**Product:** a corded robotic cleaner for the floors of private swimming pools.

**Who needs it and why**
- Owners of small pools who now vacuum by hand each week.
- They want to drop it in, press start, and empty it afterwards.

**Cleaning**
- Pools up to 8 × 4 m and 1.8 m deep, in one 2-hour programme.
- Sweeps at least 350 mm per pass.
- Holds 1.5 litres of debris, up to 1 kg wet; retains anything over 1 mm.
- Emptied from above, without tools.
- The owner can match its path and speed to the pool, without tools.

**Size and handling**
- Stores within 500 × 450 × 300 mm; 6.5 kg at most.
- Lifted out full of water by one hand: 100 N on one grip. The water must run out by itself.
- Drawn to the pool's edge by its cord: 50 N.

**Supply (existing, not part of this project)**
- Isolated deck box with start button and timer: 18 V DC, 40 W.
- Its floating cord is 8 m long and 7 mm over the jacket, with two 1 mm² cores. The cord must not twist up in use.

**Environment and safety**
- Chlorinated or salt water at 5 to 35 °C; dries in the sun.
- Everything electrical in the water: IP68 at 2 m.
- With the cleaner closed, no opening in front of moving blades is wider than 8 mm.

**Volume and maker**
- 20,000 a year.
- The maker is a plastics moulder that assembles by hand, with screwdrivers and simple jigs.
- Its toolroom builds no unscrewing moulds.

**Design reasoning**

**What the brief amounts to**

The cleaner has 40 W for moving, sucking and filtering. The hard loads come out of the water: 100 N on one grip, then through whatever joins top to base. At 2 m the pressure is only 0.2 bar, but it acts on turning seals.

**Design decisions**

1. **One jet both drives and sucks.** Driven wheels would need sealed gearmotors beside the pump, all from 40 W. Here one motor turns a propeller at each end of a shaft along the travel, and no wheel is driven. Reversing the motor reverses the robot, so it never has to turn round.
   - The 56 mm propellers have a pitch of 36 mm. At 2,700 rpm and an assumed 30% slip the water leaves at 1.1 m/s. Thrust is 1,000 × 0.0023 m² × 1.1² ≈ 3 N, and flow about 2.6 l/s.
   - The motor gives 0.11 N m, or 0.11 × 283 = 31 W. Both propellers and four seals need an estimated 0.10 N m. That margin is thin and must be tested. The controller holds the current to 2.2 A from the start, since 3 A would ask 18 × 3 = 54 W of the 40 W supply.

2. **A flap on each outlet chooses the direction.** The jet opens its own flap, and suction shuts the other. From wide open, a polypropylene flap floats back until the suction takes it, so it needs no spring. The propeller behind the shut flap churns idly, which is the price of one shaft for both.

3. **The pump lies over the filter.** In line, a 284 mm basket and a 219 mm shaft already make 503 mm. Stacked, the basket's rim is at 127 mm, the pump's axis at 191 and the grips' tops at about 261.

4. **Wings widen the sweep.** The shell is 258 mm wide, and wheels stand beside it. A body wide enough to sweep 350 mm would push the wheels out further. Two hollow ABS wings instead lead water into the ends of the suction slot and reach 400 mm overall. A 30 mm wheel in each holds its edge 7 mm off the floor.

5. **Dirt enters through a narrow throat and leaves with the basket.** The basket's inlet is about 18 × 158 mm, so water passes at up to 0.9 m/s. It slows to 0.07 m/s across four screen panels of 97 × 93 mm. A 1 mm rubber flap closes the inlet when the pump stops. Two legs under the basket snap into the throat.

6. **The motor stays dry in its own tube.** Flooding the whole body keeps the sealed volume small. A magnetic coupling would avoid shaft seals, but each end would need one.
   - The polycarbonate housing carries 0.02 MPa × 32 / 2.3 ≈ 0.3 MPa at its O-ring step.
   - Each end cap holds a 608 bearing, two lip seals and an O-ring. The shaft is 316 stainless, 10 mm thick with 8 mm journals.
   - About 9 W becomes heat. An aluminium sleeve, 55 × 1.5 × 44 mm, spreads it over the housing.
   - The cord plugs in through the crown, straight into the housing, so no cable crosses the shell's hinge.

7. **The owner steers by turning the outlets.** Each cover turns 40° either way against a sponge ring. A slider lets the flap open 60°, or stops it at about half that for slow travel. A guard in the cover leaves radial gaps of 6.1 to 6.5 mm at their narrowest sections.

8. **The shell is lid and lifting frame.** It hinges at the rear to 90° and latches at the front; the pump rises with it and bares the basket.
   - A grip, taken as a straight beam, sees 100 × 136 / 4 = 3,400 N mm. Its 19 mm tube with a 2.6 mm wall has a section modulus of 486 mm³, so 7 MPa.
   - The latch takes 100 × 178 / 365 = 49 N. At a lever of 3.8 mm this gives about 6.5 MPa in the hook, bending and tension together.
   - The handles are welded hollow, so their air also helps to keep the robot upright.
   - Three ports in the floor drain it through a sprung flap.
   - Five 3.5 mm weep holes drain the tail. Bare, they would let grit of that size past the screen, so a 7 mm disc of the screen's nylon cloth is cemented under each, where suction presses it to its seat.

9. **The cord turns in a floating swivel 3 m away.** A slip ring carries the current. A stainless spindle in an acetal bush takes pull and bending, which a slip ring's small bearings should not.

**Making 20,000 a year**

- **ABS mouldings:** chassis, shell, handles, wings, liners and swivel. Walls are mostly 2.5 to 3.5 mm, with draft; holes across the pull need slides. The shell's slanting handle holes are drilled in a jig.
- **PP mouldings:** basket, screen frame, outlet covers and outlet flaps. Basket and frame are moulded over die-cut nylon cloth.
- **Acetal mouldings:** axles, clips, retainers, hinges, latch button and keeper, for sliding and snapping.
- **PVC:** moulded wheels and roller caps; roller tubes sawn from extrusion. Ten crush ribs on each cap take up the tube's bore tolerance.
- **Pump:** PBT-GF30 caps with bored bearing seats, and PP-GF30 propellers. With no unscrewing moulds, the housing's M14 × 1 neck is drilled and tapped afterwards.
- **Metal:** shaft and spindle turned from 316 and passivated; the sleeve sawn from tube.
- **Bought:** motor, bearings, seals, slip ring, connectors, knurled pins and screws.

**Assembly and service**

1. Bond the stator into its sleeve and the sleeve into the housing. Fit socket and board, and plug in the leads through the open rear mouth.
2. Fit the rear cap, rotor and front cap. Test with air, then fit the propellers.
3. Weld the handles round their nuts. Screw handles, latch and hinges to the shell.
4. Hang the pump under the crown, push the liners in from outside, and snap in the covers.
5. Cement the cloth discs under the chassis' weep holes. Fit keeper, drain flap, rollers, wheels, float and basket to the chassis.
6. Join shell and chassis with two screws from below, then add the wings.
7. Build the swivel, tightening its socket while the spindle's head is still open to a spanner. Plug in the cord.

For service, the pump changes without its cord, and each of the four large wheels comes off with one screw.

**Check against the brief**

| Target | Verdict |
|---|---|
| 8 × 4 m in 2 h | To be tested. At an estimated 0.1 m/s it sweeps 288 m², nine times the floor, but nothing senses where it has been |
| 350 mm sweep | To be tested: the wings span 400 mm, but pick-up toward their tips is unproved |
| 1.5 litres, 1 kg | Met for volume: about 2 litres; the loaded basket to be tested |
| Retain over 1 mm | To be tested. The cloth on screen and weep holes has 0.59 mm openings. The gaps beside the roller retainers' prongs are 5.3 − 4.5 = 0.8 mm, or 0.87 mm with draft; a 0.9 mm barb with 0.3 mm to spare would need 1.2 mm, which is too wide. The shell's skirts stand 0.7 mm off the chassis, but whether every ungasketed rim stays under 1 mm once moulded is unproved |
| Emptying and setting without tools | No tool is needed as drawn: latch button, basket, lid clips, covers and sliders work by hand; their forces to be tested |
| 500 × 450 × 300 mm | Met: about 415 × 400 × 261 mm |
| 6.5 kg | Met: 5.5 kg |
| 100 N on one grip | Grip and hook calculated: 7 MPa in ABS and 6.5 MPa in acetal, which yield near 40 and 60 MPa; latch frame, keeper, screw seats and hinges to be tested |
| Self-draining | Provided for; time to be tested, as the cloth slows the tail's weep holes |
| 50 N on the cord | Spindle holds: pulled square at the plug's end, its thread root sees 50 × 85 / 59 ≈ 72 MPa, and 316 yields at about 205 MPa; crimp, connectors and the pump's seats to be tested |
| Cord must not twist up | Free swivel fitted; its drag to be tested |
| 18 V, 40 W | Not yet shown: held to 2.2 A when starting and running, it asks 18 × 2.2 = 39.6 W, which leaves the current limit only 1% of tolerance. Its accuracy must be worked out, or the limit lowered at the cost of torque; the slower start and the torque margin to be tested |
| IP68 at 2 m | To be tested |
| Blade openings 8 mm | Met at the outlets: 6.1 to 6.5 mm; the inlets lie inside the closed shell |
| Chlorine, salt, sun, 5 to 35 °C | To be tested, acetal in chlorine first |
| 20,000 a year, hand assembly | To be tested: the processes suit the volume, but the assembly time is not yet known |

**Known weak spots:** an estimated fifth of the flow leaks in at the ungasketed rims, past the filter. Fine sand passes the screen. With 3 N of thrust against about 8 N of sunk weight, it climbs slopes of only about 20°. Still open: whether the rims need gaskets, and how steep a floor the buyer expects it to climb.

design.py (build123d, millimetres) builds the pieces and their assembly, and ends with product, the parts list, where each made piece names the folder of its shop programs. Its other words: bodies: what moves as one, the first standing still; joins: how the copies of a body hold; joints: a tree, each at 0 in the pose drawn; stops: copies that meet at the end of a range; followers: pushed along until they touch; rolls: how it runs on the floor; springs: their two ends; cables: drawn only; order: each copy with the way it comes from, and how far; show: about six seconds of the product at work; along: threaded on before the wire is fixed; beside: lies by the product; limbs: a latch, tab or flap that bends as part of its piece; carries: the load of its use; yearly: how many are made in a year; spec: the ratings, loads, sizes and flows of such a product; drives: what moves each axis; tools: tool points with their payload. Part 1 of 4:

FILE: design.py
"""Jet-driven pool floor cleaner. The latch end (front) is -x, the hinge end (rear) is +x."""

import math
from functools import cache

from build123d import *


# ---- Mouldings and screws
DRAFT = 0.7
LEAN = math.tan(math.radians(DRAFT))
SHUT_OFF = 4  # draft of an edge along which the mould's halves shut on each other
FILLET, RIB_FILLET = 1.3, 0.7  # in the corners between thin walls; the smaller where a mate lies close or the wall would sink
PLAY = 0.3  # running fit between mouldings
PRESS = 0.04  # interference of a pin in its moulded hole
SMALL, MEDIUM, LARGE = 2.9, 3.5, 4.2  # thread-forming screws
PILOT = {SMALL: 2.3, MEDIUM: 2.8, LARGE: 3.3}
CLEAR = {SMALL: 3.2, MEDIUM: 3.9, LARGE: 4.6}

# ---- Wheels
WHEEL_D, WHEEL_W, WHEEL_X, WHEEL_Y = 144, 39, 128, 134  # WHEEL_Y: the tread's inner edge
AXLE_Z = WHEEL_D / 2
WHEEL_WALL, WHEEL_RIM = 3.5, 6
GROOVES, GROOVE_W, GROOVE_DEPTH = 10, 13, 2.6
SPOKES, SPOKE_W, SPOKE_REACH, SPOKE_SLOT = 5, 7.5, 63, 3
HUB_D, HUB_TOP, HUB_FLOOR = 35, 21, 7
AXLE_D, AXLE_HEAD_D, AXLE_PAD_D, AXLE_PAD_Y = 14, 17, 24, 125.7
KEY_D, KEY_FLATS, KEY_L, AXLE_FLOOR = 10.4, 8.6, 12, 2.5  # the chassis' stub inside each axle
WHEEL_TURN = {(-1, -1): 60, (1, -1): 104, (-1, 1): 10, (1, 1): 40}

# ---- Chassis
TUB_WALL, TUB_Y, FLOOR_Z, RIM_Z, TUB_CORNER = 3.5, 124.7, 27, 78, 12
TUB_FILLET, BAY_FILLET = TUB_WALL / 2, TUB_WALL / 4  # less under the deck, where walls cross and would sink
TUB_ROWS = [(27, 162, 167), (29, 170, 177), (34, 179, 187), (42, 186, 195), (53, 191, 201), (65, 194, 204), (78, 196, 205.6)]  # z, x at the corner, x in the middle
FACET_Z, FACET_IN = 47, 1.6
SIDE_ARCH = [(171, 78), (160, 104), (138, 128), (103, 147), (60, 157), (0, 161)]
SCARF_GAP, REAR_STEP_Y, REAR_STEP = 0.4, 50, 3.5  # the rear seam
NOSE_FLAT, CHIN_Y, CHIN_DROP = 203.7, 47, 7.5  # the shell's chin lies over a flat on the chassis' nose
LIP_H, LIP_T, LIP_W = 3, 1.3, 90
TONGUE_YS, TONGUE_H, TONGUE_T, TONGUE_PLAY = (60, 106), 5, 1.8, 0.5  # on the shell's front rim
DECK_Z, SLOT_W, THROAT_L, THROAT_LEAD, THROAT_RIB_Z, BAY_Y = 80, 25, 164, 2.5, 58, 120.5  # deck and throat
GUIDE_X, GUIDE_PLAY = 40, 0.4  # the ribs that centre the basket
POCKET = dict(x0=115, x1=158, belly=108, waist=149, y=101, bay=63, roof=53, rib=2.4, rib_x=125)  # grip recess under the rear
CHANNEL = dict(x=129, y=118.5, l=58, w=5, depth=1.4)  # along the floor's edges
CELL = dict(x=104.5, y=83, l=15, w=20, h=12)
WEEP_X, WEEP_YS, WEEP_HOLE = 102, (-110, -52, 0, 52, 110), 3.5  # they drain the tail, behind the roller bays
WEEP_CLOTH, WEEP_SEAT = 7, 0.5  # a disc of cloth under each hole, and the depth of its seat
DRAIN_HOLE_X, DRAIN_HOLE, DRAIN_HOLE_YS = -135, (22, 19), (-23, 0, 23)
FLOAT = dict(x=-130, y=107, l=52, w=18, h=42, well=12, window=(8, 15), window_x=-136)
KEEPER_W, KEEPER_SCREW_X, KEEPER_FOOT_Z, KEEPER_FOOT_T, CATCH_Z = 18, -176, 49, 4, 70  # inside the nose

# ---- Rollers
ROLLER_D, ROLLER_L, ROLLER_WALL, ROLLER_X = 72, 220, 4, 54.5
ROLLER_Z, ROLLER_LIFT = ROLLER_D / 2, 3
ROLLER_CAP_T, ROLLER_CAP_DEPTH, STUB_D, STUB_L = 3, 14, 10, 6.5  # plug and stub
CRUSH_RIBS, CRUSH = 10, 0.5  # they take up the scatter of the extruded bore
RETAINER_D, RETAINER_T, RETAINER_Y, PRONG_T, PRONG_H, BARB = 28, 2.5, 113.5, 2.4, 3.8, 0.8
PRONG_X = STUB_D / 2 + PLAY + PRONG_T  # outer face of each prong

# ---- Suction wings
WING_PLAN = [(-30, 125), (30, 125), (58, 195), (0, 200), (-58, 195)]
WING_Z, WING_WALL, WING_BEAD, WING_CORNER = 9, 2.6, 4.6, 14
HOOD_Z, HOOD_END_Y, WING_BACK_Z = 32, 184, 37
WING_SEAT_Z, WING_SCREW_Y, TONGUE_Y = 30, 114, 104
CASTOR_D, CASTOR_W, CASTOR_Y, CASTOR_PIN = 30, 15, 181, 4
POD_R, POD_W = 18.2, 22.6

# ---- Shell: three arches (control points, half) between which the skin is stretched
SHELL_WALL, SHELL_Y, SHOULDER_R, CROWN_Y = 3.5, 128.9, 14, 72
SHOULDER = [(196, 70), (195, 146), (180, 170), (95, 182), (0, 182)]
DOME = [(206, 70), (202, 142), (178, 182), (95, 201), (0, 201)]
CREST = [(206, 70), (205, 134), (160, 208), (122, 238), (0, 238)]
SKIRT_ARCH = [(166, 78), (156, 101), (135, 123), (101, 142), (60, 152), (0, 156)]
RIB_Y, RIB_W, RIB_DEPTH, RIB_H, RIB_END = 75, 40, 22, 11, 0.74  # RIB_END: share of the arch
OPENING = [(90, 0), (90.5, 19), (94.5, 36), (108, 42.3), (132, 45), (156, 43.8), (173, 37), (184.3, 21.7), (187, 0)]
FLANGE = [(83, 0), (85, 20), (92, 37.5), (107.5, 44.5), (132, 47.4), (156.5, 46), (174.5, 38.5), (185.8, 22.7), (188.5, 0)]
NAME_PLATE = dict(y=-82, z=93, l=52, w=16, t=1.5, pegs=30, peg_d=3)
CENTRE_PANEL, PANEL_RISE = [(52.5, 69), (45, 166)], 1.2  # half width and height of the raised panel on nose and tail
PANEL_NOTCH = [(0, 140), (15.5, 141.5), (24, 145.2), (33.7, 153.6), (41.4, 163.6), (46.2, 173.6)]  # round the liner's flange
SHIELD_Y, SHIELD_ZS, SHIELD_RISE = 45.5, (84, 135), 2  # round the button: its foot and its widest place
CROSS_RIB_YS, CROSS_RIB_H = (36, 118), 6
SKIRT_CHEEK_R = 38.5  # behind the rear wheels

# ---- Handles
GRIP_D, GRIP_RISE, HANDLE_WALL, HANDLE_LEAN = 19, 40, 2.6, 43
FOOT_X, FOOT_Y, FOOT_Z = 68, 52, 222.5
FOOT_L, FOOT_D, FOOT_TILT, FOOT_SEAT = 52, 34, 12, 10
NUT_AF, NUT_H, NUT_COLLAR, HANDLE_HOLE, HANDLE_HOLE_L = 7, 3.2, 1.8, 4.5, 9.4  # ISO 10511 M4

# ---- Cord entry
CORD_D, PLATE_L, PLATE_W, PLATE_T, PLATE_BOSS_D, PLATE_TOP_Z = 7, 80, 62, 2.2, 17, 247
SPRUE_X = 14  # the shell is fed under the plate
HANGER_X, HANGER_Z, HANGER_HEAD_Z = 30, 233, 239.5  # under the screw caps
NECK_D, NECK_Z, INLET_THREAD, INLET_PITCH, INLET_RING = 22, 230, 14, 1, (14, 1.5)  # the socket's M14 x 1 seat
INLET_FLANGE, INLET_BARREL, INLET_TOP, INLET_NOSE, INLET_COLLAR = 2.5, 12, 11, 8, 2  # the connector's insides

# ---- Pump; sizes along its axis count from its middle
PUMP_Z, HOUSING_D, HOUSING_BORE, HOUSING_END, COLLAR_D, COLLAR_L = 191, 62, 56, 68, 64.4, 11
BAND_X, BAND_W, SADDLE_X, SADDLE, SADDLE_RISE = -34, 4, 14, (52, 44), 1.2
CAP_T, CAP_SPIGOT, CAP_SCREW_R, CAP_D = 3, 7, 35.5, 69
POST_R, POST_D, POST_ANGLES = 37.5, 6.4, (-90, -30, 210)
O_RING, O_RING_GAP, O_RING_GROOVE = 2, 1.6, 2.8
SHAFT_D, SHAFT_SHOULDER, SHAFT_END, SEAT_D, SEAT_FLAT, THREAD_D = 8, 90, 109.5, 6, 2.1, 4
SEAT_PLAY, SHAFT_LEAD, SHAFT_EDGE, THREAD_PITCH = 0.04, 1, 0.3, 0.7
BACK_WASHER, THICK_WASHER, LARGE_WASHER = (6.4, 12, 1.6), (4.3, 12, 1.6), (4.3, 12, 1)  # ISO 7089 M6, DIN 7349 M4 and ISO 7093 M4
BEARING_D, BEARING_W = 22, 7  # 608
SEAL_D, SEAL_W = 16, 5
SHAFT_BODY_D, END_FLOAT = 10, 0.4  # between the bearings
SHAFT_STEP = HOUSING_END - BEARING_W - END_FLOAT / 2
SLEEVE_D, SLEEVE_WALL, SLEEVE_L, SLEEVE_END = 55, 1.5, 44, -16  # it spreads the stator's heat over the housing
SLEEVE_RIBS, SLEEVE_RIB_W, SLEEVE_PLAY = 6, 1.2, 0.06  # they centre the sleeve in the housing's drafted bore
STATOR_D, STATOR_BORE, STACK, COIL_H, AIR_GAP, STATOR_PLAY = SLEEVE_D - 2 * SLEEVE_WALL, 30, 24, 6, 0.6, 0.3
STATOR_X = SLEEVE_END - COIL_H - STACK
BRIDGE_X, BRIDGE_T, BRIDGE_H, GUARD_TUBE = 12, 3, 10, (12, 15.6)  # the bridge carries the board, and a tube that keeps the leads off the shaft
SLOTS, TOOTH_W, YOKE = 12, 4, 3
BOARD_PLUGS = {"supply": (-17, -10.6), "motor": (15, -10.5), "hall": (14, 10.5)}
BOARD_D, BOARD_T, BOARD_HOLE, BOARD_SCREW_R, BOARD_X = 52, 1.6, 11, 20.5, 38
BOARD_NOTCHES, NOTCH_D = {"supply": 235, "motor": 305, "hall": 55}, 6  # where the leads pass its edge
PROPELLER_D, PROPELLER_L, PROPELLER_HUB, BLADES, BLADE_T = 56, 10.5, 13, 3, 2.2
GATE_BOSS_D, GATE_BOSS_R = 3.2, 7.2  # on the hub, clear of the washer: one takes the gate, the others balance it
BLADE_ROWS = [(5, 3.2), (17, 11), (29, 18.5)]  # radius, half chord across the axis: a pitch of 36

# ---- Outlets
LINER_X, LINER_FLOOR, LINER_WALL, FLANGE_T = 95.5, 3, 2.5, 1.8
LIP_LINE, TIP_LIFT = [(96.6, 0), (99.4, 15), (105.2, 28), (116.4, 37), (126, 40.5), (136, 41.6)], 2.4  # the funnel's upper lip and the flange's tip end in a land
FUNNEL = [(92, [41, 41.6, 37.5, 35.5, 35.5]), (128, [41.7, 42.7, 41.5, 39, 38]), (164, [42.4, 43.5, 43, 41, 40]), (200, [43.1, 44.3, 44.2, 42, 41])]  # x, radii from the bottom to the top
BARS, BAR_R, BAR_T = 24, 32.4, 2.6
COVER_X = LINER_X + LINER_FLOOR + 0.2
COVER_D, COVER_L, COVER_BORE, SPIGOT_D, LINER_COLLAR = 68, 16, 58.6, 62, 5  # bore, spigot and collar
SPIGOT_L = COVER_X - LINER_X + LINER_COLLAR
FINGER_YS, FINGER_SLIT, FINGER_TIP, FINGER_BARB = (12, 20), 1.6, 4.6, 1.1
GUARD_Z, GUARD_HUB, GUARD_RINGS, GUARD_SPOKES, GUARD_T = 9.5, 14, (14.3, 22), 4, 1.6  # gaps under 7 keep fingers off the propeller
FOAM_RING_D, FOAM_RING_T, FOAM_RING_GAP = 65, 2.4, 1.8
COVER_RANGE, REAR_COVER_TURN, TICK_STEP, POINTER_H = 40, 25, 10, 2.2
PIVOT_DOWN, PIVOT_OUT, PIVOT_D, KNUCKLE_R = 32.3, 27, 3, 3.4
LUG_IN, LUG_OUT, SHELF_DOWN, SHELF_T, SHELF_OUT = 13, 16, 37.3, 2.8, 22.3
FLAP_D, FLAP_T, FLAP_RANGE, KNUCKLE_W, SLIDER_W = 65, 2.2, 60, 3, 6
SLIDER_RING = (2.5, 1.5)
SLIDER_TRAVEL = 2 * (LUG_IN - PLAY - KNUCKLE_W) - SLIDER_W

# ---- Hinges and latch
HINGE_X, HINGE_Y, HINGE_Z, HINGE_PIN, HINGE_RANGE = 178, 80, 108, 5, 90
ARM_W, ARM_R, ARM_RISE, COLUMN_X, CHEEK_T, STOP_R, POST_FILLET = 15, 7, 8, 133, 3.4, 22, 1
DETENT_R = STOP_R + HINGE_PIN / 2 + 0.4  # the tongue stands clear of the stop pin, but for its hump
DETENT_L, DETENT_T, DETENT_HUMP, DETENT_PAST = 16, 2.7, 1.5, 7.5  # DETENT_PAST: degrees from the hump to the stop
HINGE_RING = (HINGE_PIN, 1.5)  # its drag holds a post where it is set, until the chassis is screwed on
BRACKET_Z, BRACKET_ROOF, BRACKET_SCREWS = 146, 4.6, (146, 158)
BUTTON_Z, BUTTON_W, BUTTON_H, BUTTON_BACK, BUTTON_TRAVEL, BUTTON_WALL, BUTTON_EDGE = 116, 40, 42, -177, 5, 2, 0.8
BUTTON_PROUD, DIMPLE_T, DIMPLE_R, DIMPLE_DEPTH = SHIELD_RISE + 1.5, -0.85, 30, 1.7  # DIMPLE_T: share of the arch
SILL_X, SILL_W, SILL_T = -194.5, 34, 2  # the pressed button still rides on it
LATCH_WALL, LATCH_SCREW, LATCH_Z, LATCH_STEM, LATCH_SPRING_D = 2.5, (-177, 44), 128, 7, 11
HOOK_X, HOOK_T, HOOK_BARB, HOOK_Z = -184.7, 3.5, 3.8, 61

# ---- Basket and screen
BASKET_PLAN = [(120, 113), (120, 68), (142, 60)]
BASKET_TOP, BASKET_STEP, BASKET_WALL, BASKET_CORNER = 127, 113, 2.4, 7
PILOT_Z, PILOT_BEAD = 48, 1  # two pointed legs find the throat and click under its ribs
FLOOR_PANEL, FLOOR_PANEL_X, FLOOR_PANEL_YS = (26, 58), 94, (-64, 0, 64)  # the lifted basket drains through them
CHIMNEY_Z, VALVE_T, VALVE_CORNER, VALVE_SCREW_X, VALVE_SCREW_YS = 97, 1, 3, -18, (-64, 0, 64)
VALVE_HOLE, VALVE_GAP, VALVE_WASHER, VALVE_RANGE = 4.7, 0.8, (3.2, 9, 0.8), 55
CLIP_Y, CLIP_W, CLIP_WALL, CLIP_TOP, CLIP_BOX, CLIP_BOX_Z, CLIP_WINDOW_Z, CLIP_BARB = 40, 28, 1.6, 146, (22, 38), 99, 119, 1.8
CLIP_NOSE, CLIP_PAD = 5, (14, 113, 1.5)  # CLIP_PAD: width, top and rise of the pad under each window
CLIP_CATCH_W, CLIP_HEEL, CLIP_PRELOAD, CLIP_ROOM = 15, 1.6, 0.3, 0.25  # CLIP_ROOM: past barb and heel, once the clip is seated
PANEL, PANEL_AT, FRAME_T, MESH_T, TAB_Y, TAB_W, FRAME_BOSS_D = (97, 93), (55, 57), 2.5, 0.3, 97, 16, 9
FRAME_DIMPLE_Z = FRAME_T + 0.3  # the sprue's scar lies sunk in the boss

# ---- Drain flap
DRAIN_X, DRAIN_Z, DRAIN_PIN, DRAIN_RANGE, DRAIN_T = -110, 20, 4, 20, 3
DRAIN_L, DRAIN_W, DRAIN_DOME_R, DRAIN_DOME_Y, DRAIN_LUG_Y, DRAIN_LUG_T = 50, 108, 12.5, 41, 15, 3.5
DRAIN_PAD = dict(x=-15, y=19, l=13, w=7, t=0.8)
DRAIN_WIRE, DRAIN_PITCH, DRAIN_COIL_R, DRAIN_TURNS, DRAIN_LEG = 0.6, 0.7, 2.5, 5, 14

# ---- Floating swivel; it lies beside the robot
SWIVEL_L, SWIVEL_LID, SWIVEL_R, SWIVEL_LOBE, SWIVEL_WAIST, SWIVEL_WALL = 76, 9, 17, 42, 8.5, 2.8
SWIVEL_AT = (-29, 265)  # the joint of its case and lid
SLIP_RING_D, SLIP_RING_L, SLIP_RING_Z = 22, 28, -8.5
SPINDLE_D, SPINDLE_BORE, SPINDLE_PITCH, SPINDLE_THREAD_L, SPINDLE_HEAD = 10, 5, 1, 8, (13, 2.5)  # the head is a hexagon, across flats
SPINDLE_PLAY = 0.07  # off its shank, since the pressed bush closes
BUSH_Z, BUSH_D, BUSH_L, BUSH_FLANGE = -4, 12, 12, (18, 1)  # the spindle's flanged bush
SPINDLE_SEAL_D, SPINDLE_RING = 18, (5.5, 1.5)
CUP_D, CUP_H, FERRULE = 17, 16, (CORD_D, 10, 6)  # the long cord's anchorage
SOCKET_D, SOCKET_AT, SOCKET_L, PLUG_NUT_D, PLUG_NUT_L, PLUG_L = 24, 15.5, 20, 33, 33, 64

SIDES = (-1, 1)
BASE = (Align.CENTER, Align.CENTER, Align.MIN)


# ---- Sketches and tool bodies that several pieces share
def outline(points, plane=Plane.XY, corner=0):
    """A polygon on a plane, with rounded corners if asked."""
    if sum(a[0] * b[1] - a[1] * b[0] for a, b in zip(points, points[1:] + points[:1])) < 0:
        points = points[::-1]
    face = Face(Wire.make_polygon([(u, v, 0) for u, v in points]))
    return plane * (face.fillet_2d(corner, face.vertices()) if corner else face)


def section(points):
    """Half a section (radius, height), to revolve about Z."""
    return outline(points, Plane.XZ)


def level(z):
    return Plane.XY.offset(z)


def across(y):
    """The plane of (x, z) sketches at y; it looks toward -y."""
    return Plane.XZ.offset(-y)


def block(x0, x1, y0, y1, z0, z1):
    return Solid.make_box(abs(x1 - x0), abs(y1 - y0), abs(z1 - z0), Plane((min(x0, x1), min(y0, y1), min(z0, z1))))


def pad(x0, x1, y0, y1, z0, z1, draft=DRAFT):
    """A drafted block: full size at z0, narrower at z1."""
    shrink = abs(z1 - z0) * math.tan(math.radians(draft))
    (x0, x1), (y0, y1) = sorted((x0, x1)), sorted((y0, y1))
    wedge = Solid.make_wedge(x1 - x0, abs(z1 - z0), y1 - y0, shrink, shrink, x1 - x0 - shrink, y1 - y0 - shrink)
    return wedge.moved(Plane((x0, y1, z0), (1, 0, 0), (0, -1, 0)).location if z1 > z0 else Plane((x0, y0, z0), (1, 0, 0), (0, 1, 0)).location)


def peg(d, start, way, length, draft=DRAFT):
    """A round boss or core pin: d across at its start, narrower at its end."""
    plane = Plane(start, z_dir=way)
    if not draft:
        return Solid.make_cylinder(d / 2, length, plane)
    return Solid.make_cone(d / 2, d / 2 - length * math.tan(math.radians(draft)), length, plane)


UP, DOWN = (0, 0, 1), (0, 0, -1)


def polar(r, angle, z=0):
    return (r * math.cos(math.radians(angle)), r * math.sin(math.radians(angle)), z)


def under_arch(points, depth=200):
    """All that lies under a side arch, right across the robot."""
    full = [(x, 0, z) for x, z in points] + [(-x, 0, z) for x, z in points[-2::-1]]
    low = [full[-1], (full[-1][0], 0, -depth), (full[0][0], 0, -depth), full[0]]
    face = Face(Wire([Edge.make_spline([Vector(p) for p in full]), *Wire.make_polygon(low, close=False).edges()]))
    return Solid.extrude(Pos(0, -300, 0) * face, (0, 600, 0))


def loop(points):
    """A closed spline through points."""
    return Wire([Edge.make_spline([Vector(p) for p in points], periodic=True, parameters=list(range(len(points) + 1)))])


def upright(points):
    """A tall prism on a smooth plan that is symmetric about y = 0."""
    ring = [Vector(x, y, 100) for x, y in points] + [Vector(x, -y, 100) for x, y in points[-2:0:-1]]
    return Solid.extrude(Face(Wire([Edge.make_spline(ring, periodic=True)])), (0, 0, 160))


def oval(width, height, x, y, z):
    """An ellipse that faces along x."""
    return Wire.make_ellipse(width / 2, height / 2, Plane.YZ.shift_origin((0, y, z)).offset(x))


def endways(face):
    """A prism into the nose, on a sketch (y, z) less the notch for the liner."""
    edge = Edge.make_spline([Vector(-y, z) for y, z in PANEL_NOTCH[:0:-1]] + [Vector(y, z) for y, z in PANEL_NOTCH])
    notch = Face(Wire([edge, Edge.make_line(edge @ 1, edge @ 0)]))
    return Solid.extrude(Plane.YZ.offset(-215) * face.cut(notch).face(), (65, 0, 0))


def corners(part, inside=True):
    """The edges at which two faces meet in a sharp inside corner, or in an outside one."""
    beside = {}
    for face in part.faces():
        for edge in face.edges():
            beside.setdefault(edge, []).append(face)
    normals = {edge: [faces[k].normal_at(edge @ 0.5) for k in (0, -1)] for edge, faces in beside.items()}
    return ShapeList(edge for edge, (a, b) in normals.items() if a.get_angle(b) > 50 and part.is_inside(edge @ 0.5 + (a - b) * 0.1) == inside)


def rounded(body, radius, low=-math.inf, high=math.inf):
    """A body with its outside corners rounded between two heights. Taken from a moulding, it leaves fillets."""
    return body.solid().fillet(radius, corners(body, inside=False).filter_by(lambda edge: low < edge.center().Z < high))


def both_ends(shape):
    return [shape, shape.rotate(Axis.Z, 180)]


# ---- The shell's skin
def arch(points, t):
    """A point of an arch: t is -1 at the front rim, 0 on top and 1 at the rear rim."""
    n, s = len(points) - 1, 1 - abs(t)
    x, z = (sum(math.comb(n, k) * s**k * (1 - s) ** (n - k) * p[i] for k, p in enumerate(points)) for i in (0, 1))
    return Vector(math.copysign(x, t), 0, z)


def skin(t, y):
    shoulder, dome, crest = (arch(a, t) for a in (SHOULDER, DOME, CREST))
    bow = 1 - (y / (SHELL_Y - SHOULDER_R)) ** 2
    bell = math.cos(math.pi / 2 * min(abs(y) / CROWN_Y, 1) ** 1.25) ** 2
    return shoulder + (dome - shoulder) * bow + (crest - dome) * bell + Vector(0, y, 0)


def skin_frame(t, y):
    """The skin's directions along, across and outward."""
    along = (skin(t + 1e-3, y) - skin(t - 1e-3, y)).normalized()
    sideways = (skin(t, y + 0.1) - skin(t, y - 0.1)).normalized()
    return along, sideways, along.cross(sideways).normalized()


def hull_section(t, inset):
    edge, steps = SHELL_Y - SHOULDER_R, 10
    flat = lambda p: Vector(p.X, p.Y, SHOULDER[0][1]) if abs(t) == 1 else p
    other = lambda p: Vector(p.X, -p.Y, p.Z)
    top = [flat(skin(t, y) - skin_frame(t, y)[2] * inset) for y in (edge * k / steps for k in range(-steps, steps + 1))]
    along, sideways, _ = skin_frame(t, edge)
    inward = Vector(-math.copysign(1, t), 0, 0) if abs(t) == 1 else Vector(along.Z, 0, -along.X)
    on_skirt = lambda p: Vector(p.X, SHELL_Y - inset - (p.Z - RIM_Z) * LEAN, p.Z)
    turn, hem = (on_skirt(skin(t, edge) + inward * depth) for depth in (SHOULDER_R + 2, 50))
    ways = [sideways, (hem - turn).normalized()]
    return Wire([
        Edge.make_spline(top, [way * (edge / steps) for way in (-other(sideways), sideways)], parameters=list(range(len(top))), scale=False),
        Edge.make_spline([top[-1], turn], ways),
        *Wire.make_polygon([turn, hem, other(hem), other(turn)], close=False).edges(),
        Edge.make_spline([other(turn), top[0]], [-other(w) for w in ways[::-1]]),
    ])


@cache
def hull(inset):
    """The dome with its crown and skirts, so far inside the outer skin."""
    return Solid.make_loft([hull_section(k / 10, inset) for k in range(-10, 11)])


@cache
def shell_ribs(inset):
    """The two raised ribs, which sink into the dome at both ends."""
    rings = []
    for k in range(-7, 8):
        t = RIB_END * k / 6.5
        along = skin_frame(t, RIB_Y)[0]
        out = Vector(-along.Z, 0, along.X)
        centre = skin(t, RIB_Y) + out * (RIB_H * (1 - (abs(t) / RIB_END) ** 4) - RIB_DEPTH)
        arc = [centre + out * (RIB_DEPTH - inset) * v + Vector(0, RIB_W / 2 - inset, 0) * u for u, v, _ in (polar(1, a) for a in range(0, 181, 15))]
        rings.append(Wire([Edge.make_spline(arc, parameters=list(range(len(arc)))), Edge.make_line(arc[-1], arc[0])]))
    return both_ends(Solid.make_loft(rings))


def handle_place(side):
    """The plane of a handle's arch: x along the robot, y up and outward."""
    return Rot(0, 0, 90 + 90 * side) * Pos(0, -FOOT_Y, FOOT_Z) * Rot(90 + HANDLE_LEAN, 0, 0)


def handle_plinths(inset):
    """The four flat seats of the handles."""
    seat = handle_place(-1) * Pos(0, -FOOT_SEAT - inset, 0)
    y = (handle_place(-1) * Pos(0, -FOOT_SEAT, 0)).position.Y
    above = block(-150, 150, 0, 90, -90, 90).moved(seat)
    rings = lambda x: [Wire.make_ellipse(l / 2 - inset, w / 2 - inset, Plane((x, y, z))) for z, l, w in ((185, FOOT_L - 5, 27), (240, FOOT_L - 10, 22))]
    plinths = [Solid.make_loft(rings(s * FOOT_X), True).cut(above) for s in SIDES]
    return [p for plinth in plinths for p in both_ends(rounded(plinth, RIB_FILLET, FOOT_Z - FOOT_D) if inset else plinth)]


def skin_layer(stamp, inner, outer):
    """What a stamp cuts out of a layer that lies on the skin, between two heights over it."""
    return stamp.cut(stamp.cut(hull(-outer))).cut(hull(-inner))


def tub_plan(z, corner_x, middle_x, inset=0):
    """The chassis' outline at one height: straight sides, bowed ends."""
    y, x, r = TUB_Y - inset - (RIM_Z - z) * LEAN, corner_x - inset, TUB_CORNER - inset
    edges = []
    for s in SIDES:
        at = lambda u, v: Vector(s * u, s * v, z)
        bow = Edge.make_three_point_arc(at(x, r - y), at(middle_x - inset, 0), at(x, y - r))
        edges += [
            Edge.make_spline([at(x - r, -y), bow @ 0], [Vector(s, 0, 0), bow % 0]),
            bow,
            Edge.make_spline([bow @ 1, at(x - r, y)], [bow % 1, Vector(-s, 0, 0)]),
            Edge.make_line(at(x - r, y), at(r - x, y)),
        ]
    return Wire(edges)


def rim_band(inset, gap):
    """The inner half of the front rim, on which shell and chassis overlap."""
    plan = Face(tub_plan(*TUB_ROWS[-1], inset))
    return Solid.extrude(plan, (0, 0, LIP_H + gap)) & block(-250, -150, -LIP_W / 2 - gap, LIP_W / 2 + gap, 0, 200)


def rim_sweep(gap):
    """What the shell's rear rim sweeps about the hinge. Shell and chassis meet on this face in a scarf, so the seam is narrow and still opens."""
    (_, corner, middle), edge = TUB_ROWS[-1], SHELL_Y - SHOULDER_R
    reach = lambda y, out=0, drop=0: (math.hypot(middle - (middle - corner) * (y / edge) ** 2 + out - HINGE_X, HINGE_Z - RIM_Z + drop) + gap, 0, y)
    step = [reach(y, PANEL_RISE, REAR_STEP) for y in (-REAR_STEP_Y - gap, 0, REAR_STEP_Y + gap)]
    with BuildLine(mode=Mode.PRIVATE) as profile:
        ThreePointArc(*step)
        for s, inner in zip(SIDES, step[::2]):
            side = [reach(s * y) for y in (REAR_STEP_Y + 1 + gap, HINGE_Y, edge)]
            add([Edge.make_line(inner, side[0]), Edge.make_three_point_arc(*side)])
            add(Wire.make_polygon([side[-1], (side[-1][0], 0, s * WHEEL_Y), (0, 0, s * WHEEL_Y), (0, 0, 0)], close=False))
    return Solid.revolve(Face(Wire(profile.edges())), 360, Axis.Z).moved(Plane((HINGE_X, 0, HINGE_Z), UP, (0, 1, 0)).location)


def nose_flat(inset):
    """What lies ahead of the flat on the chassis' nose."""
    return Solid.extrude(outline([(inset - NOSE_FLAT + (RIM_Z - z) * LEAN, z) for z in (50, RIM_Z)] + [(-220, RIM_Z), (-220, 50)], across(-80)), (0, 160, 0))


def panel_stamp(inset, top=CENTRE_PANEL[1][1]):
    (low_y, low), (high_y, high) = CENTRE_PANEL
    top_y = low_y + (high_y - low_y) * (top - low) / (high - low)
    return endways(outline([(s * (y - inset), z) for s, y, z in ((-1, low_y, low), (1, low_y, low), (1, top_y, top), (-1, top_y, top))]))


def shield_stamp():
    (foot, widest), top = SHIELD_ZS, CENTRE_PANEL[1][1] - 2
    bowl = Edge.make_ellipse(SHIELD_Y, widest - foot, Plane((0, widest, 0)), 180, 360)
    sides = Wire.make_polygon([bowl @ 1, (SHIELD_Y - 2, top, 0), (2 - SHIELD_Y, top, 0), bowl @ 0], close=False)
    return endways(Face(Wire([bowl, *sides.edges()])))


def chin_stamp():
    ends = [(-CHIN_Y, RIM_Z, 0), (CHIN_Y, RIM_Z, 0)]
    return endways(Face(Wire([Edge.make_three_point_arc(ends[0], (0, RIM_Z - CHIN_DROP, 0), ends[1]), Edge.make_line(*ends[::-1])])))


def rim_tongues():
    """They enter the chassis behind its front rim, bevel first."""
    rim, face = TUB_ROWS[-1][1:], TUB_WALL + TONGUE_PLAY
    sheet = lambda *rows: Solid.make_loft([tub_plan(z, *rim, inset) for z, inset in rows], True)
    low, high = RIM_Z - TONGUE_H, RIM_Z + 26
    wall = sheet((low, face + 1), (RIM_Z, face), (RIM_Z + 0.5, face - 1.5), (high, face + TONGUE_T + 0.1)).cut(sheet((low, face + TONGUE_T), (high, face + TONGUE_T + 0.4)))
    return [wall & pad(-215, -150, s * TONGUE_YS[0], s * TONGUE_YS[1], high, low) for s in SIDES]


def skirt_cheek(side):
    """It covers the opening that the swinging rim needs in the chassis' side."""
    r, top, back = SKIRT_CHEEK_R, HINGE_Z + 22, HINGE_X + 1
    at = lambda x, z: (x, 0, z)
    arc = Edge.make_three_point_arc(at(HINGE_X - r, HINGE_Z - 1), at(HINGE_X - r * math.sqrt(0.5), HINGE_Z - 1 - r * math.sqrt(0.5)), at(HINGE_X, HINGE_Z - 1 - r))
    rest = Wire.make_polygon([arc @ 1, at(back, RIM_Z + 1), at(back - 12, HINGE_Z), at(HINGE_X - r - 0.3, top), arc @ 0], close=False)
    skirt = lambda z: SHELL_Y - (z - RIM_Z) * LEAN
    low = HINGE_Z - r - 2
    blade = [(skirt(top) - SHELL_WALL + 0.1, top), (skirt(top) - 0.15, top), (skirt(top) - 0.75, low), (skirt(low) - SHELL_WALL + 0.1, low)]
    return Solid.extrude(Face(Wire([arc, *rest.edges()])), (0, side * WHEEL_Y, 0)) & Solid.extrude(outline([(side * y, z) for y, z in blade], Plane.YZ), (back + 1, 0, 0))


def button_stamp(grow):
    """The button's oval along x, narrower toward the front."""
    return Solid.make_loft([oval(*(v + 2 * (grow + (x + 200) * LEAN) for v in (BUTTON_W, BUTTON_H)), x, 0, BUTTON_Z) for x in (-215, BUTTON_BACK)], True)


def button_hole(grow=0, back=-183):
    """The shell's hole for it, wider toward the front."""
    return Solid.make_loft([oval(*(v + 2 * (grow + PLAY + (-175 - x) * LEAN * 0.75) for v in (BUTTON_W, BUTTON_H)), x, 0, BUTTON_Z) for x in (-240, back)], True)


NAME_PEGS = [(-205, NAME_PLATE["y"] + s * NAME_PLATE["pegs"] / 2, NAME_PLATE["z"]) for s in SIDES]
HANDLE_SCREWS = [handle_place(s) * Pos(e * FOOT_X, -FOOT_SEAT, 0) * Rot(90, 0, 0) for s in SIDES for e in SIDES]  # z points into the shell
BRACKET_BOSSES = [(x, s * HINGE_Y, BRACKET_Z) for s in SIDES for x in BRACKET_SCREWS]
LATCH_BOSSES = [(LATCH_SCREW[0], s * LATCH_SCREW[1], LATCH_Z) for s in SIDES]


def shell_body(inset):
    """Dome, ribs and plinths as one solid. The ribs blend into the dome, with an even wall."""
    dome = hull(inset).fuse(*shell_ribs(inset))
    roots = dome.edges().filter_by(lambda edge: abs(abs(edge.center().Y) - RIB_Y) < RIB_W / 2)
    return dome.fillet(SHELL_WALL / 2 + inset, roots).fuse(*handle_plinths(inset))


def make_shell():
    with BuildPart() as shell:
        add(shell_body(0))
        add(both_ends(panel_stamp(0) & hull(-PANEL_RISE)))
        add(shield_stamp() & hull(-SHIELD_RISE))
        with BuildPart(mode=Mode.SUBTRACT):
            add(pad(-250, HINGE_X - 2, -200, 200, RIM_Z, 0, -SHUT_OFF).cut(chin_stamp() & nose_flat(-SCARF_GAP)))
            add([under_arch(SKIRT_ARCH), block(HINGE_X - 2, 250, -WHEEL_Y + 1, WHEEL_Y - 1, 0, RIM_Z + 6).cut(rim_sweep(0))])
        with BuildPart(mode=Mode.SUBTRACT):
            add(shell_body(SHELL_WALL))
            add(both_ends(panel_stamp(SHELL_WALL, SHIELD_ZS[1] - 2) & hull(SHELL_WALL - PANEL_RISE)))
            for at in BRACKET_BOSSES + LATCH_BOSSES:
                add(peg(7.2, at, UP, 45, -DRAFT).cut(peg(PILOT[MEDIUM], at, UP, 45, 0.52)), mode=Mode.SUBTRACT)
            for s in SIDES:
                add(peg(12, (s * HANGER_X, 0, HANGER_Z), UP, 8, -DRAFT), mode=Mode.SUBTRACT)  # seats of the pump
                add(pad(-1.5, 1.5, s * CROSS_RIB_YS[0], s * CROSS_RIB_YS[1], 235, 165, 0.55).cut(hull(SHELL_WALL + CROSS_RIB_H)), mode=Mode.SUBTRACT)
            add(button_hole(SILL_T, SILL_X) & pad(-215, SILL_X, -SILL_W / 2, SILL_W / 2, BUTTON_Z - 11, RIM_Z), mode=Mode.SUBTRACT)
        add([*rim_tongues(), *(skirt_cheek(s) for s in SIDES)])
        add(rim_band(TUB_WALL - LIP_T - TONGUE_PLAY, TONGUE_PLAY).moved(Pos(0, 0, -0.01)), mode=Mode.SUBTRACT)
        add(both_ends(upright(OPENING)), mode=Mode.SUBTRACT)
        add(button_hole(), mode=Mode.SUBTRACT)
        holes = [peg(PLATE_BOSS_D + 1, (0, 0, 225), UP, 20, 0)]
        holes += [peg(CLEAR[MEDIUM], (s * HANGER_X, 0, 225), UP, 20, 0) for s in SIDES]
        holes += [peg(NAME_PLATE["peg_d"] + 0.2, at, (1, 0, 0), 20, 0) for at in NAME_PEGS]
        holes += [peg(HANDLE_HOLE, (0, 0, -1), UP, SHELL_WALL + 2, 0).moved(place) for place in HANDLE_SCREWS]
        add(holes, mode=Mode.SUBTRACT)
    return shell.part


def make_handle_half():
    """Two of these, welded face to face, are one sealed handle that floats; each nut has a pocket of its own."""
    bend = (FOOT_X**2 + GRIP_RISE**2) / (2 * GRIP_RISE)
    sweep_angle = 2 * math.degrees(math.asin(FOOT_X / bend))
    with BuildPart() as half:
        for inset, mode in ((0, Mode.ADD), (HANDLE_WALL, Mode.SUBTRACT)):
            with BuildPart(mode=mode):
                with BuildSketch(Plane((FOOT_X, 0, 0), (FOOT_X, bend - GRIP_RISE, 0), (GRIP_RISE - bend, FOOT_X, 0))):
                    Circle(GRIP_D / 2 - inset)
                revolve(axis=Axis((0, GRIP_RISE - bend, 0), UP), revolution_arc=sweep_angle)
                for s in SIDES:
                    foot = Plane((s * FOOT_X, 0, 0), polar(1, -s * FOOT_TILT), (-math.sin(math.radians(-s * FOOT_TILT)), math.cos(math.radians(FOOT_TILT)), 0))
                    with BuildSketch(foot):
                        Ellipse(FOOT_L / 2 - inset, FOOT_D / 2 - inset)
                        split(bisect_by=Plane.XZ)
                    revolve(axis=Axis(foot.origin, foot.x_dir))
                split(bisect_by=Plane((0, inset - FOOT_SEAT, 0), z_dir=(0, 1, -math.tan(math.radians(0.55)))))
        with BuildPart():  # nut pockets and locating bosses
            for s in SIDES:
                x, y = s * FOOT_X, HANDLE_WALL - FOOT_SEAT
                add(pad(x - NUT_AF / 2 - 2, x + NUT_AF / 2 + 2, y - 1, HANDLE_HOLE_L - FOOT_SEAT + 2, 0, FOOT_D / 2, -DRAFT))
                add(pad(x - NUT_AF / 2 - 0.15, x + NUT_AF / 2 + 0.15, y, y + NUT_H + NUT_COLLAR + 0.3, 0, FOOT_D / 2, 0.5), mode=Mode.SUBTRACT)
                add(pad(x - 0.9, x + 0.9, y - 0.5, y + NUT_H + NUT_COLLAR + 0.8, FOOT_D / 2, NUT_AF / math.sqrt(3) + 0.1, 0.55))  # under the nut's corner: it keeps the nut on the screw's axis
                add(peg(5, (x + s * 13, -2, 0), UP, FOOT_D / 2, -DRAFT))
            add([Pos(s * FOOT_X, 0, 0) * Rot(0, 0, -s * FOOT_TILT) * egg(FOOT_L - HANDLE_WALL, FOOT_D - HANDLE_WALL) for s in SIDES], mode=Mode.INTERSECT)
        split(bisect_by=Plane.XY)
        add([peg(HANDLE_HOLE, (s * FOOT_X, -FOOT_SEAT - 1, 0), (0, 1, 0), HANDLE_HOLE_L + 1, 0) for s in SIDES], mode=Mode.SUBTRACT)
        add(peg(2.2, (FOOT_X + 13, -2, 0), DOWN, 2.5, 0))
        add(peg(2.4, (-FOOT_X - 13, -2, 0), UP, 3, 0), mode=Mode.SUBTRACT)
    return half.part


def egg(length, d):
    half = Face(Wire([Edge.make_ellipse(length / 2, d / 2, Plane.XZ, 0, 180), Edge.make_line((-length / 2, 0, 0), (length / 2, 0, 0))]))
    return Solid.revolve(half.rotate(Axis.X, 180), 360, Axis.X)


def plate_stamp(grow=0):
    return upright([((PLATE_L / 2 + grow) * u, (PLATE_W / 2 + grow) * v) for u, v in ((1, 0), (0.8, 0.72), (0, 1), (-0.8, 0.72), (-1, 0))])

def make_cord_plate():
    with BuildPart() as plate:
        add(skin_layer(plate_stamp(), 0.03, PLATE_T))
        add(peg(PLATE_BOSS_D + 2 * PLAY, (0, 0, 230), UP, 15, 0), mode=Mode.SUBTRACT)
        for s in SIDES:
            add(peg(14, (s * HANGER_X, 0, HANGER_HEAD_Z - 1.6), UP, 1.6, 10))
            add([peg(14, (s * HANGER_X, 0, HANGER_HEAD_Z), UP, 3, 0), peg(CLEAR[MEDIUM], (s * HANGER_X, 0, 230), UP, 10, 0)], mode=Mode.SUBTRACT)
        add(peg(5, (SPRUE_X, 0, CREST[-1][1] + 0.4), DOWN, 2, -3), mode=Mode.SUBTRACT)  # room for the sprue's scar
    return plate.part


def make_screw_cap():
    """A soft cap, stretched over the head of a 3.5 screw."""
    grip = 1.9 * MEDIUM / 2 - 0.25
    with BuildPart() as cap:
        revolve(section([(grip, 0), (6, 0), (5.8, 3), (4.8, 4.1), (0, 4.4), (0, 3.1), (grip - 0.4, 3.1), (grip, 2.7)]), Axis.Z)
    return cap.part


def name_stamp(grow=0):
    with BuildSketch(Plane.YZ.offset(-215), mode=Mode.PRIVATE) as slot:
        with Locations((NAME_PLATE["y"], NAME_PLATE["z"])):
            SlotOverall(NAME_PLATE["l"] + 2 * grow, NAME_PLATE["w"] + 2 * grow)
    return Solid.extrude(slot.sketch.face(), (35, 0, 0))


def make_name_plate():
    with BuildPart() as plate:
        add([peg(NAME_PLATE["peg_d"], at, (1, 0, 0), 12, 0) for at in NAME_PEGS])
        add(hull(-NAME_PLATE["t"] / 2), mode=Mode.INTERSECT)
        add(skin_layer(name_stamp(), 0.03, NAME_PLATE["t"]))
    return plate.part


def liner_tube(inset, start):
    """The funnel from x = start outward, so far inside its outer face."""
    rings = []
    for x, radii in FUNNEL:
        points = [polar(r + LINER_WALL - inset, 45 * k - 90) for k, r in enumerate(radii + radii[-2:0:-1])]
        rings.append(loop([(x, u, PUMP_Z + v) for u, v, _ in points]))
    return Solid.make_loft(rings).split(Plane.YZ.offset(start))


def liner_lands():
    """What comes off the funnel's upper lip and the flange's tip, so that neither runs out to a feather edge."""
    edge = Edge.make_spline([Vector(x, -y, PUMP_Z) for x, y in LIP_LINE[:0:-1]] + [Vector(x, y, PUMP_Z) for x, y in LIP_LINE])
    lip = Solid.extrude(Face(Wire([edge, Edge.make_line(edge @ 1, edge @ 0)])), (0, 0, 50)).split(Plane.YZ.offset(LINER_X + LINER_FLOOR))
    (_, low), (y, high) = PANEL_NOTCH[0], PANEL_NOTCH[-1]
    tip = endways(outline([(-y - 5, low - 5), (y + 5, low - 5), (y + 5, high - 1), (-y - 5, high - 1)]))
    return [lip, Pos(0, 0, TIP_LIFT) * tip.rotate(Axis.Z, 180)]


OUTLET = Pos(0, 0, PUMP_Z) * Plane.YZ.location  # the rear end of the pump: x across, y up, z outward


def make_liner():
    """The funnel of an outlet, with the grille round the propeller's inlet; drawn for the rear."""
    floor = LINER_X + LINER_FLOOR
    bar_l = LINER_X - HOUSING_END - CAP_T - 0.5
    with BuildPart() as liner:
        add(liner_tube(0, LINER_X))
        add(hull(-FLANGE_T / 2), mode=Mode.INTERSECT)
        add(skin_layer(upright(FLANGE), 0.03, FLANGE_T))
        add(liner_tube(LINER_WALL, floor), mode=Mode.SUBTRACT)
        add(liner_lands(), mode=Mode.SUBTRACT)
        bar = pad(BAR_R, BAR_R + BAR_T, -BAR_T / 2, BAR_T / 2, LINER_X, LINER_X - bar_l, 0.6)
        add([bar.moved(OUTLET * Rot(0, 0, 90 + (k + 0.5) * 360 / BARS)) for k in range(3, BARS - 3)])
        for s in SIDES:  # the cover's stops
            stop = outline([(s * LUG_OUT, -31.5), (s * (LUG_OUT + 4.5), -29), (s * (LUG_OUT + 4.5), -37), (s * LUG_OUT, -39.3)], level(floor))
            extrude(OUTLET * Rot(0, 0, s * COVER_RANGE) * stop, 9, dir=(1, 0, 0), taper=0.55)
        bore, groove, ledge, back = SPIGOT_D / 2 + PLAY, FOAM_RING_D / 2 + 0.2, COVER_X - FOAM_RING_GAP, LINER_X - LINER_COLLAR
        add(peg(FOAM_RING_D + 2.8, (0, 0, LINER_X), DOWN, LINER_COLLAR).moved(OUTLET))  # the cover snaps behind this collar
        seat = section([(0, back), (bore + 0.1, back), (bore, LINER_X), (bore + 0.03, ledge), (groove, ledge), (groove, floor), (0, floor)])
        revolve(OUTLET * seat, Axis((0, 0, PUMP_Z), (1, 0, 0)), mode=Mode.SUBTRACT)
        add([peg(CLEAR[SMALL], polar(POST_R, a, LINER_X), UP, LINER_FLOOR, 0).moved(OUTLET) for a in POST_ANGLES], mode=Mode.SUBTRACT)
        ticks = []  # the scale of the cover's pointer
        for angle in range(-COVER_RANGE, COVER_RANGE + 1, TICK_STEP):
            t, y = 0.232 + 0.018 * (angle / COVER_RANGE) ** 2, 37 * math.sin(math.radians(angle))
            along, _, out = skin_frame(t, y)
            ticks.append(block(-2.5, 2.5, -0.5, 0.5, FLANGE_T - 0.3, FLANGE_T + 1).moved(Plane(skin(t, y), along, out).location))
        add(ticks, mode=Mode.SUBTRACT)
    return liner.part


# ---- Outlet covers: x across, y up, z outward from the liner's floor
def make_outlet_cover():
    bore, spigot, barrel = COVER_BORE / 2, SPIGOT_D / 2, COVER_D / 2
    catch, tip, (near, far) = -SPIGOT_L, -SPIGOT_L - FINGER_TIP, FINGER_YS
    with BuildPart() as cover:
        revolve(section([(bore, tip), (spigot - 0.3, tip), (spigot + FINGER_BARB, catch - 0.8), (spigot + FINGER_BARB, catch - 0.45), (spigot, catch + 0.2), (spigot, 0), (barrel, 0),
                         (barrel - 0.15, COVER_L - 3.5), (barrel - 0.7, COVER_L - 3), (barrel - 0.8, COVER_L - 0.6), (barrel - 1.4, COVER_L), (bore + 0.7, COVER_L), (bore - 0.2, GUARD_Z)]), Axis.Z)
        with BuildPart():  # the guard: a hub over the shaft's end, two rings and spokes
            top, hub, half = COVER_L - PLAY, GUARD_HUB / 2, GUARD_T / 2
            with PolarLocations(0, GUARD_SPOKES, 45):
                add(pad(hub - 1, bore + 1.5, -half, half, GUARD_Z, top))
            for r in GUARD_RINGS:
                revolve(section([(r - half, GUARD_Z), (r + half, GUARD_Z), (r + half - 0.1, top), (r - half + 0.1, top)]), Axis.Z)
            revolve(section([(hub - GUARD_T, GUARD_Z), (hub, GUARD_Z), (hub - 0.1, top), (0, top), (0, top - GUARD_T), (hub - GUARD_T - 0.1, top - GUARD_T)]), Axis.Z)
        with BuildPart(mode=Mode.SUBTRACT):  # only four fingers reach past the spigot; their 60 degree barbs let go when levered
            add([pad(-40, 40, y0, y1, tip, catch + 0.3, 0.55) for y0, y1 in ((-40, -far), (-near, near), (far, 40))])
            add([pad(-40, 40, s * y, s * (y + FINGER_SLIT), tip, -0.5, 0.55) for s in SIDES for y in (near - FINGER_SLIT, far)])
        extrude(outline([(-3, barrel - 2), (3, barrel - 2), (2, barrel + POINTER_H), (-2, barrel + POINTER_H)], level(6)), 7, taper=DRAFT)  # pointer
        with BuildPart():  # the chin, with two lugs for the flap's pin
            add(pad(-LUG_OUT, LUG_OUT, -SHELF_DOWN, SHELF_T - SHELF_DOWN, 6, SHELF_OUT, 0.55))
            add(pad(-1.2, 1.2, 1 - SHELF_DOWN, 1.5 - barrel, 6, COVER_L - 4, 0.55))
            for s in SIDES:
                top, low = KNUCKLE_R + 0.4 - PIVOT_DOWN, -SHELF_DOWN
                lug = outline([(low, 6), (top, 6), (top - 0.2, PIVOT_OUT + 2), (top - 2, PIVOT_OUT + 3.8), (low + 2.8, PIVOT_OUT + 3.8), (low + 0.3, PIVOT_OUT + 1.2)], Plane.YZ.offset(s * LUG_IN))
                add(Solid.extrude(lug, (s * (LUG_OUT - LUG_IN), 0, 0)) & pad(s * LUG_IN, s * LUG_OUT, -50, 0, 6, 40, 0.55))
        add(peg(PIVOT_D - PRESS, (-20, -PIVOT_DOWN, PIVOT_OUT), (1, 0, 0), 40, 0), mode=Mode.SUBTRACT)
    return cover.part


def hairpin(half_width, top, z):
    """A U that stands on its head, open toward the flap's pivot."""
    foot = KNUCKLE_R - PIVOT_DOWN - 1.5
    ends = [(half_width, top - half_width, z), (half_width, foot, z), (-half_width, foot, z), (-half_width, top - half_width, z)]
    return Face(Wire([*Wire.make_polygon(ends, close=False).edges(), Edge.make_three_point_arc(ends[3], (0, top, z), ends[0])]))


def slider_room():
    """Between the flap's knuckles."""
    half = (SLIDER_TRAVEL + SLIDER_W) / 2 - 0.05
    return pad(-half, half, -70, -15, COVER_L + FLAP_T, 45, -0.55)


def make_outlet_flap():
    face, side = COVER_L + FLAP_T, LUG_IN - PLAY
    tail = (SHELF_OUT - PIVOT_OUT, SHELF_T / 2 + PIVOT_DOWN - SHELF_DOWN - 0.8)  # where the tail meets the chin
    with BuildPart() as flap:
        with BuildSketch(level(COVER_L)):
            Circle(FLAP_D / 2)
            with Locations(*[(s * (side + 10), KNUCKLE_R + 0.8 - PIVOT_DOWN - 10) for s in SIDES]):
                Rectangle(20, 20, mode=Mode.SUBTRACT)
        extrude(amount=FLAP_T)
        with BuildPart():  # two ribs, highest at the pivot
            for half_width, top, wall in ((side, 27, KNUCKLE_W + 0.4), (6, 16, 1.8)):
                extrude(hairpin(half_width, top, face), 14, dir=UP, taper=1.2)
                extrude(hairpin(half_width - wall, top - wall, face), 14, dir=UP, taper=-1.2, mode=Mode.SUBTRACT)
            split(bisect_by=Plane((0, -PIVOT_DOWN, PIVOT_OUT + KNUCKLE_R + 0.5), z_dir=(0, -0.15, -1)))
        for s in SIDES:
            pivot = Plane((s * side, -PIVOT_DOWN, PIVOT_OUT), (0, 0, 1), (-1, 0, 0))  # u outward, v up
            with BuildSketch(pivot):
                Circle(KNUCKLE_R)
                add(Rot(0, 0, FLAP_RANGE) * outline([(tail[0], tail[1] + 0.2), (tail[0], tail[1] + 1.6), (0, 2.6), (1, -2.6)]))
            extrude(amount=s * (KNUCKLE_W + 0.2))
        add(slider_room(), mode=Mode.SUBTRACT)
        add(pad(KNUCKLE_W - side - 0.5, -3.5, 7 - PIVOT_DOWN, 9.5 - PIVOT_DOWN, face, PIVOT_OUT - 2))  # meets the slider when that is set to slow
        revolve(section([(0, face), (4, face), (3.5, face + 1.2), (0, face + 1.8)]), Axis.Z)
        add(peg(PIVOT_D + PLAY, (-20, -PIVOT_DOWN, PIVOT_OUT), (1, 0, 0), 40, 0), mode=Mode.SUBTRACT)
    return flap.part


def slider_pocket():
    """Open below, for the O-ring that grips the pin."""
    r, half = PIVOT_D / 2 + SLIDER_RING[1], SLIDER_RING[1] / 2 + 0.1
    return peg(2 * r, (0, 0, -half), UP, 2 * half, 0).fuse(block(-r, r, -20, 0, -half, half))


def make_speed_slider():
    """It runs on the flap's pin (z) and forks over the chin; x is outward, y up. At one end it stops the flap at 33 degrees."""
    front, top = SHELF_OUT - PIVOT_OUT + 0.2, SHELF_T + PIVOT_DOWN - SHELF_DOWN + 0.1
    with BuildPart() as slider:
        with BuildSketch():
            Circle(KNUCKLE_R + 0.6)
            add(outline([(0, -3), (0, 1), (front - 2.6, 0), (front - 2.6, top), (front, top), (front, top - 3), (front + 2, top - 3)]))
            add(Rot(0, 0, -19) * outline([(0, 0), (3, 0), (2.2, 9), (0, 9)]))
        extrude(amount=SLIDER_W / 2, both=True)
        Cylinder((PIVOT_D + PLAY) / 2, SLIDER_W, mode=Mode.SUBTRACT)
        add(slider_pocket(), mode=Mode.SUBTRACT)
    return slider.part


# ---- Pump
CAP_SCREWS = [polar(CAP_SCREW_R, a) for a in (45, 135, 225, 315)]
INLET_GROOVE = 0.8 * INLET_RING[1]


def sleeve_ribs():
    """Their crests hold the sleeve on the axis over its whole length, while its glue sets between them."""
    crest, root, mouth = (SLEEVE_D + SLEEVE_PLAY) / 2, HOUSING_BORE / 2 + 0.5, SLEEVE_END - SLEEVE_L
    rib = Solid.extrude(outline([(mouth - 1, root), (mouth + 2, crest), (0, crest), (0, root)], across(-SLEEVE_RIB_W / 2)), (0, SLEEVE_RIB_W, 0))
    return [rib.rotate(Axis.X, 360 * k / SLEEVE_RIBS) for k in range(SLEEVE_RIBS)]


def housing_bore():
    """A step for an O-ring at each end; it narrows to the sleeve's seat, and on to the bridge."""
    end, bore, seat = HOUSING_END, HOUSING_BORE / 2, SLEEVE_D / 2 + 0.05
    ring, ring_x = bore + O_RING_GAP, end - O_RING_GROOVE
    return Solid.revolve(outline([(-end, 0), (-end, ring + 0.3), (0.4 - end, ring), (-ring_x, ring), (-ring_x, bore), (SLEEVE_END, seat), (BRIDGE_X, seat - 0.3),
                                  (ring_x, bore), (ring_x, ring), (end - 0.4, ring), (end, ring + 0.3), (end, 0)]), 360, Axis.X).cut(*sleeve_ribs())


def post_hollows():
    """They keep the wall of the board's two posts even."""
    return [peg(3.6, (BRIDGE_X, s * BOARD_SCREW_R, 0), (1, 0, 0), BOARD_X - BRIDGE_X - 13, 0.55) for s in SIDES]


def lug_holes(side):
    """In each lug a pilot hole, and a pocket that keeps the wall even."""
    return [peg(d, (side * HOUSING_END, y * u, z * v), (-side, 0, 0), COLLAR_L - 2, 0.5) for y, z, _ in CAP_SCREWS for d, u, v in ((PILOT[SMALL], 1, 1), (2.6, 1.02, 0.8))]


def make_motor_housing():
    """Its axis is x."""
    end, collar, bore = HOUSING_END, HOUSING_END - COLLAR_L, HOUSING_BORE / 2
    corner, ear = CAP_SCREWS[0][0], 3.4
    with BuildPart() as housing:
        revolve(outline([(-end, 0), (-end, COLLAR_D / 2), (-collar, COLLAR_D / 2), (1.5 - collar, HOUSING_D / 2), (collar - 1.5, HOUSING_D / 2), (collar, COLLAR_D / 2), (end, COLLAR_D / 2), (end, 0)]), Axis.X)
        with BuildPart():  # four screw lugs at each end
            with BuildSketch(Plane.YZ.offset(-end)):
                for s in SIDES:
                    add(outline([(s * (corner + u), v * (corner + ear)) for u, v in ((-ear, 1), (ear, 1), (ear + 0.4, 0), (ear, -1), (-ear, -1), (-ear - 0.4, 0))], corner=ear - 0.2))
            extrude(amount=2 * end)
            revolve(outline([(-collar + 0.2, 0), (-collar - 0.6, 45), (collar + 0.6, 45), (collar - 0.2, 0)]), Axis.X, mode=Mode.SUBTRACT)
        revolve(outline([(BAND_X + u * BAND_W / 2, r) for u, r in ((-1.2, bore), (-0.8, COLLAR_D / 2), (0.8, COLLAR_D / 2), (1.2, bore))]), Axis.X)
        with BuildPart():  # the saddle on its underside
            with BuildSketch(level(-bore / 2)):
                add(outline([(SADDLE_X + u * SADDLE[0] * 0.6, v * SADDLE[1] * 0.6) for u, v in ((1, 0), (0, 1), (-1, 0), (0, -1))], corner=13))
            extrude(amount=-HOUSING_D / 2 + bore / 2 - 2, taper=1)
            add(peg(HOUSING_D + 2 * SADDLE_RISE, (-end, 0, 0), (1, 0, 0), 2 * end, 0), mode=Mode.INTERSECT)
        add(peg(NECK_D, (0, 0, NECK_Z - PUMP_Z), DOWN, NECK_Z - PUMP_Z - bore + 2, -DRAFT))
        for s in SIDES:
            add(peg(8, (s * HANGER_X, 0, HANGER_Z - PUMP_Z), DOWN, HANGER_Z - PUMP_Z - bore, -DRAFT))
            add(peg(PILOT[MEDIUM], (s * HANGER_X, 0, HANGER_Z - PUMP_Z), DOWN, 10.5, 0.5), mode=Mode.SUBTRACT)
        add(housing_bore(), mode=Mode.SUBTRACT)
        add(pad(-bore - 1, bore + 1, -BRIDGE_H / 2, BRIDGE_H / 2, BRIDGE_X, BRIDGE_X + BRIDGE_T).moved(Plane.YZ.location))
        for s in SIDES:  # the sleeve stops on these ribs
            add(pad(s * (STATOR_D / 2 - 0.5), s * (bore + 1), -1.3, 1.3, BRIDGE_X, SLEEVE_END, 0.55).moved(Plane.YZ.location))
        (bore_d, tube_d), ends = GUARD_TUBE, (SLEEVE_END + 3, BOARD_X - 1)
        revolve(outline([(ends[0], 0), (ends[0], tube_d / 2 - 0.25), (BRIDGE_X, tube_d / 2), (ends[1], tube_d / 2 - 0.25), (ends[1], 0)]), Axis.X)
        revolve(outline([(ends[0], 0), (ends[0], bore_d / 2 + 0.25), (BRIDGE_X, bore_d / 2), (ends[1], bore_d / 2 + 0.25), (ends[1], 0)]), Axis.X, mode=Mode.SUBTRACT)
        for s in SIDES:
            add(peg(6.2, (BOARD_X, s * BOARD_SCREW_R, 0), (-1, 0, 0), BOARD_X - BRIDGE_X - 1, -0.55))
            add(peg(PILOT[SMALL], (BOARD_X, s * BOARD_SCREW_R, 0), (-1, 0, 0), 11, 0.5), mode=Mode.SUBTRACT)
        add(post_hollows(), mode=Mode.SUBTRACT)
        add([peg(d, (0, 0, NECK_Z - PUMP_Z), DOWN, depth, 0) for d, depth in ((INLET_THREAD, 14), (INLET_THREAD + 2.6 * INLET_RING[1], INLET_GROOVE))], mode=Mode.SUBTRACT)
        add([hole for s in SIDES for hole in lug_holes(s)], mode=Mode.SUBTRACT)
    return housing.part
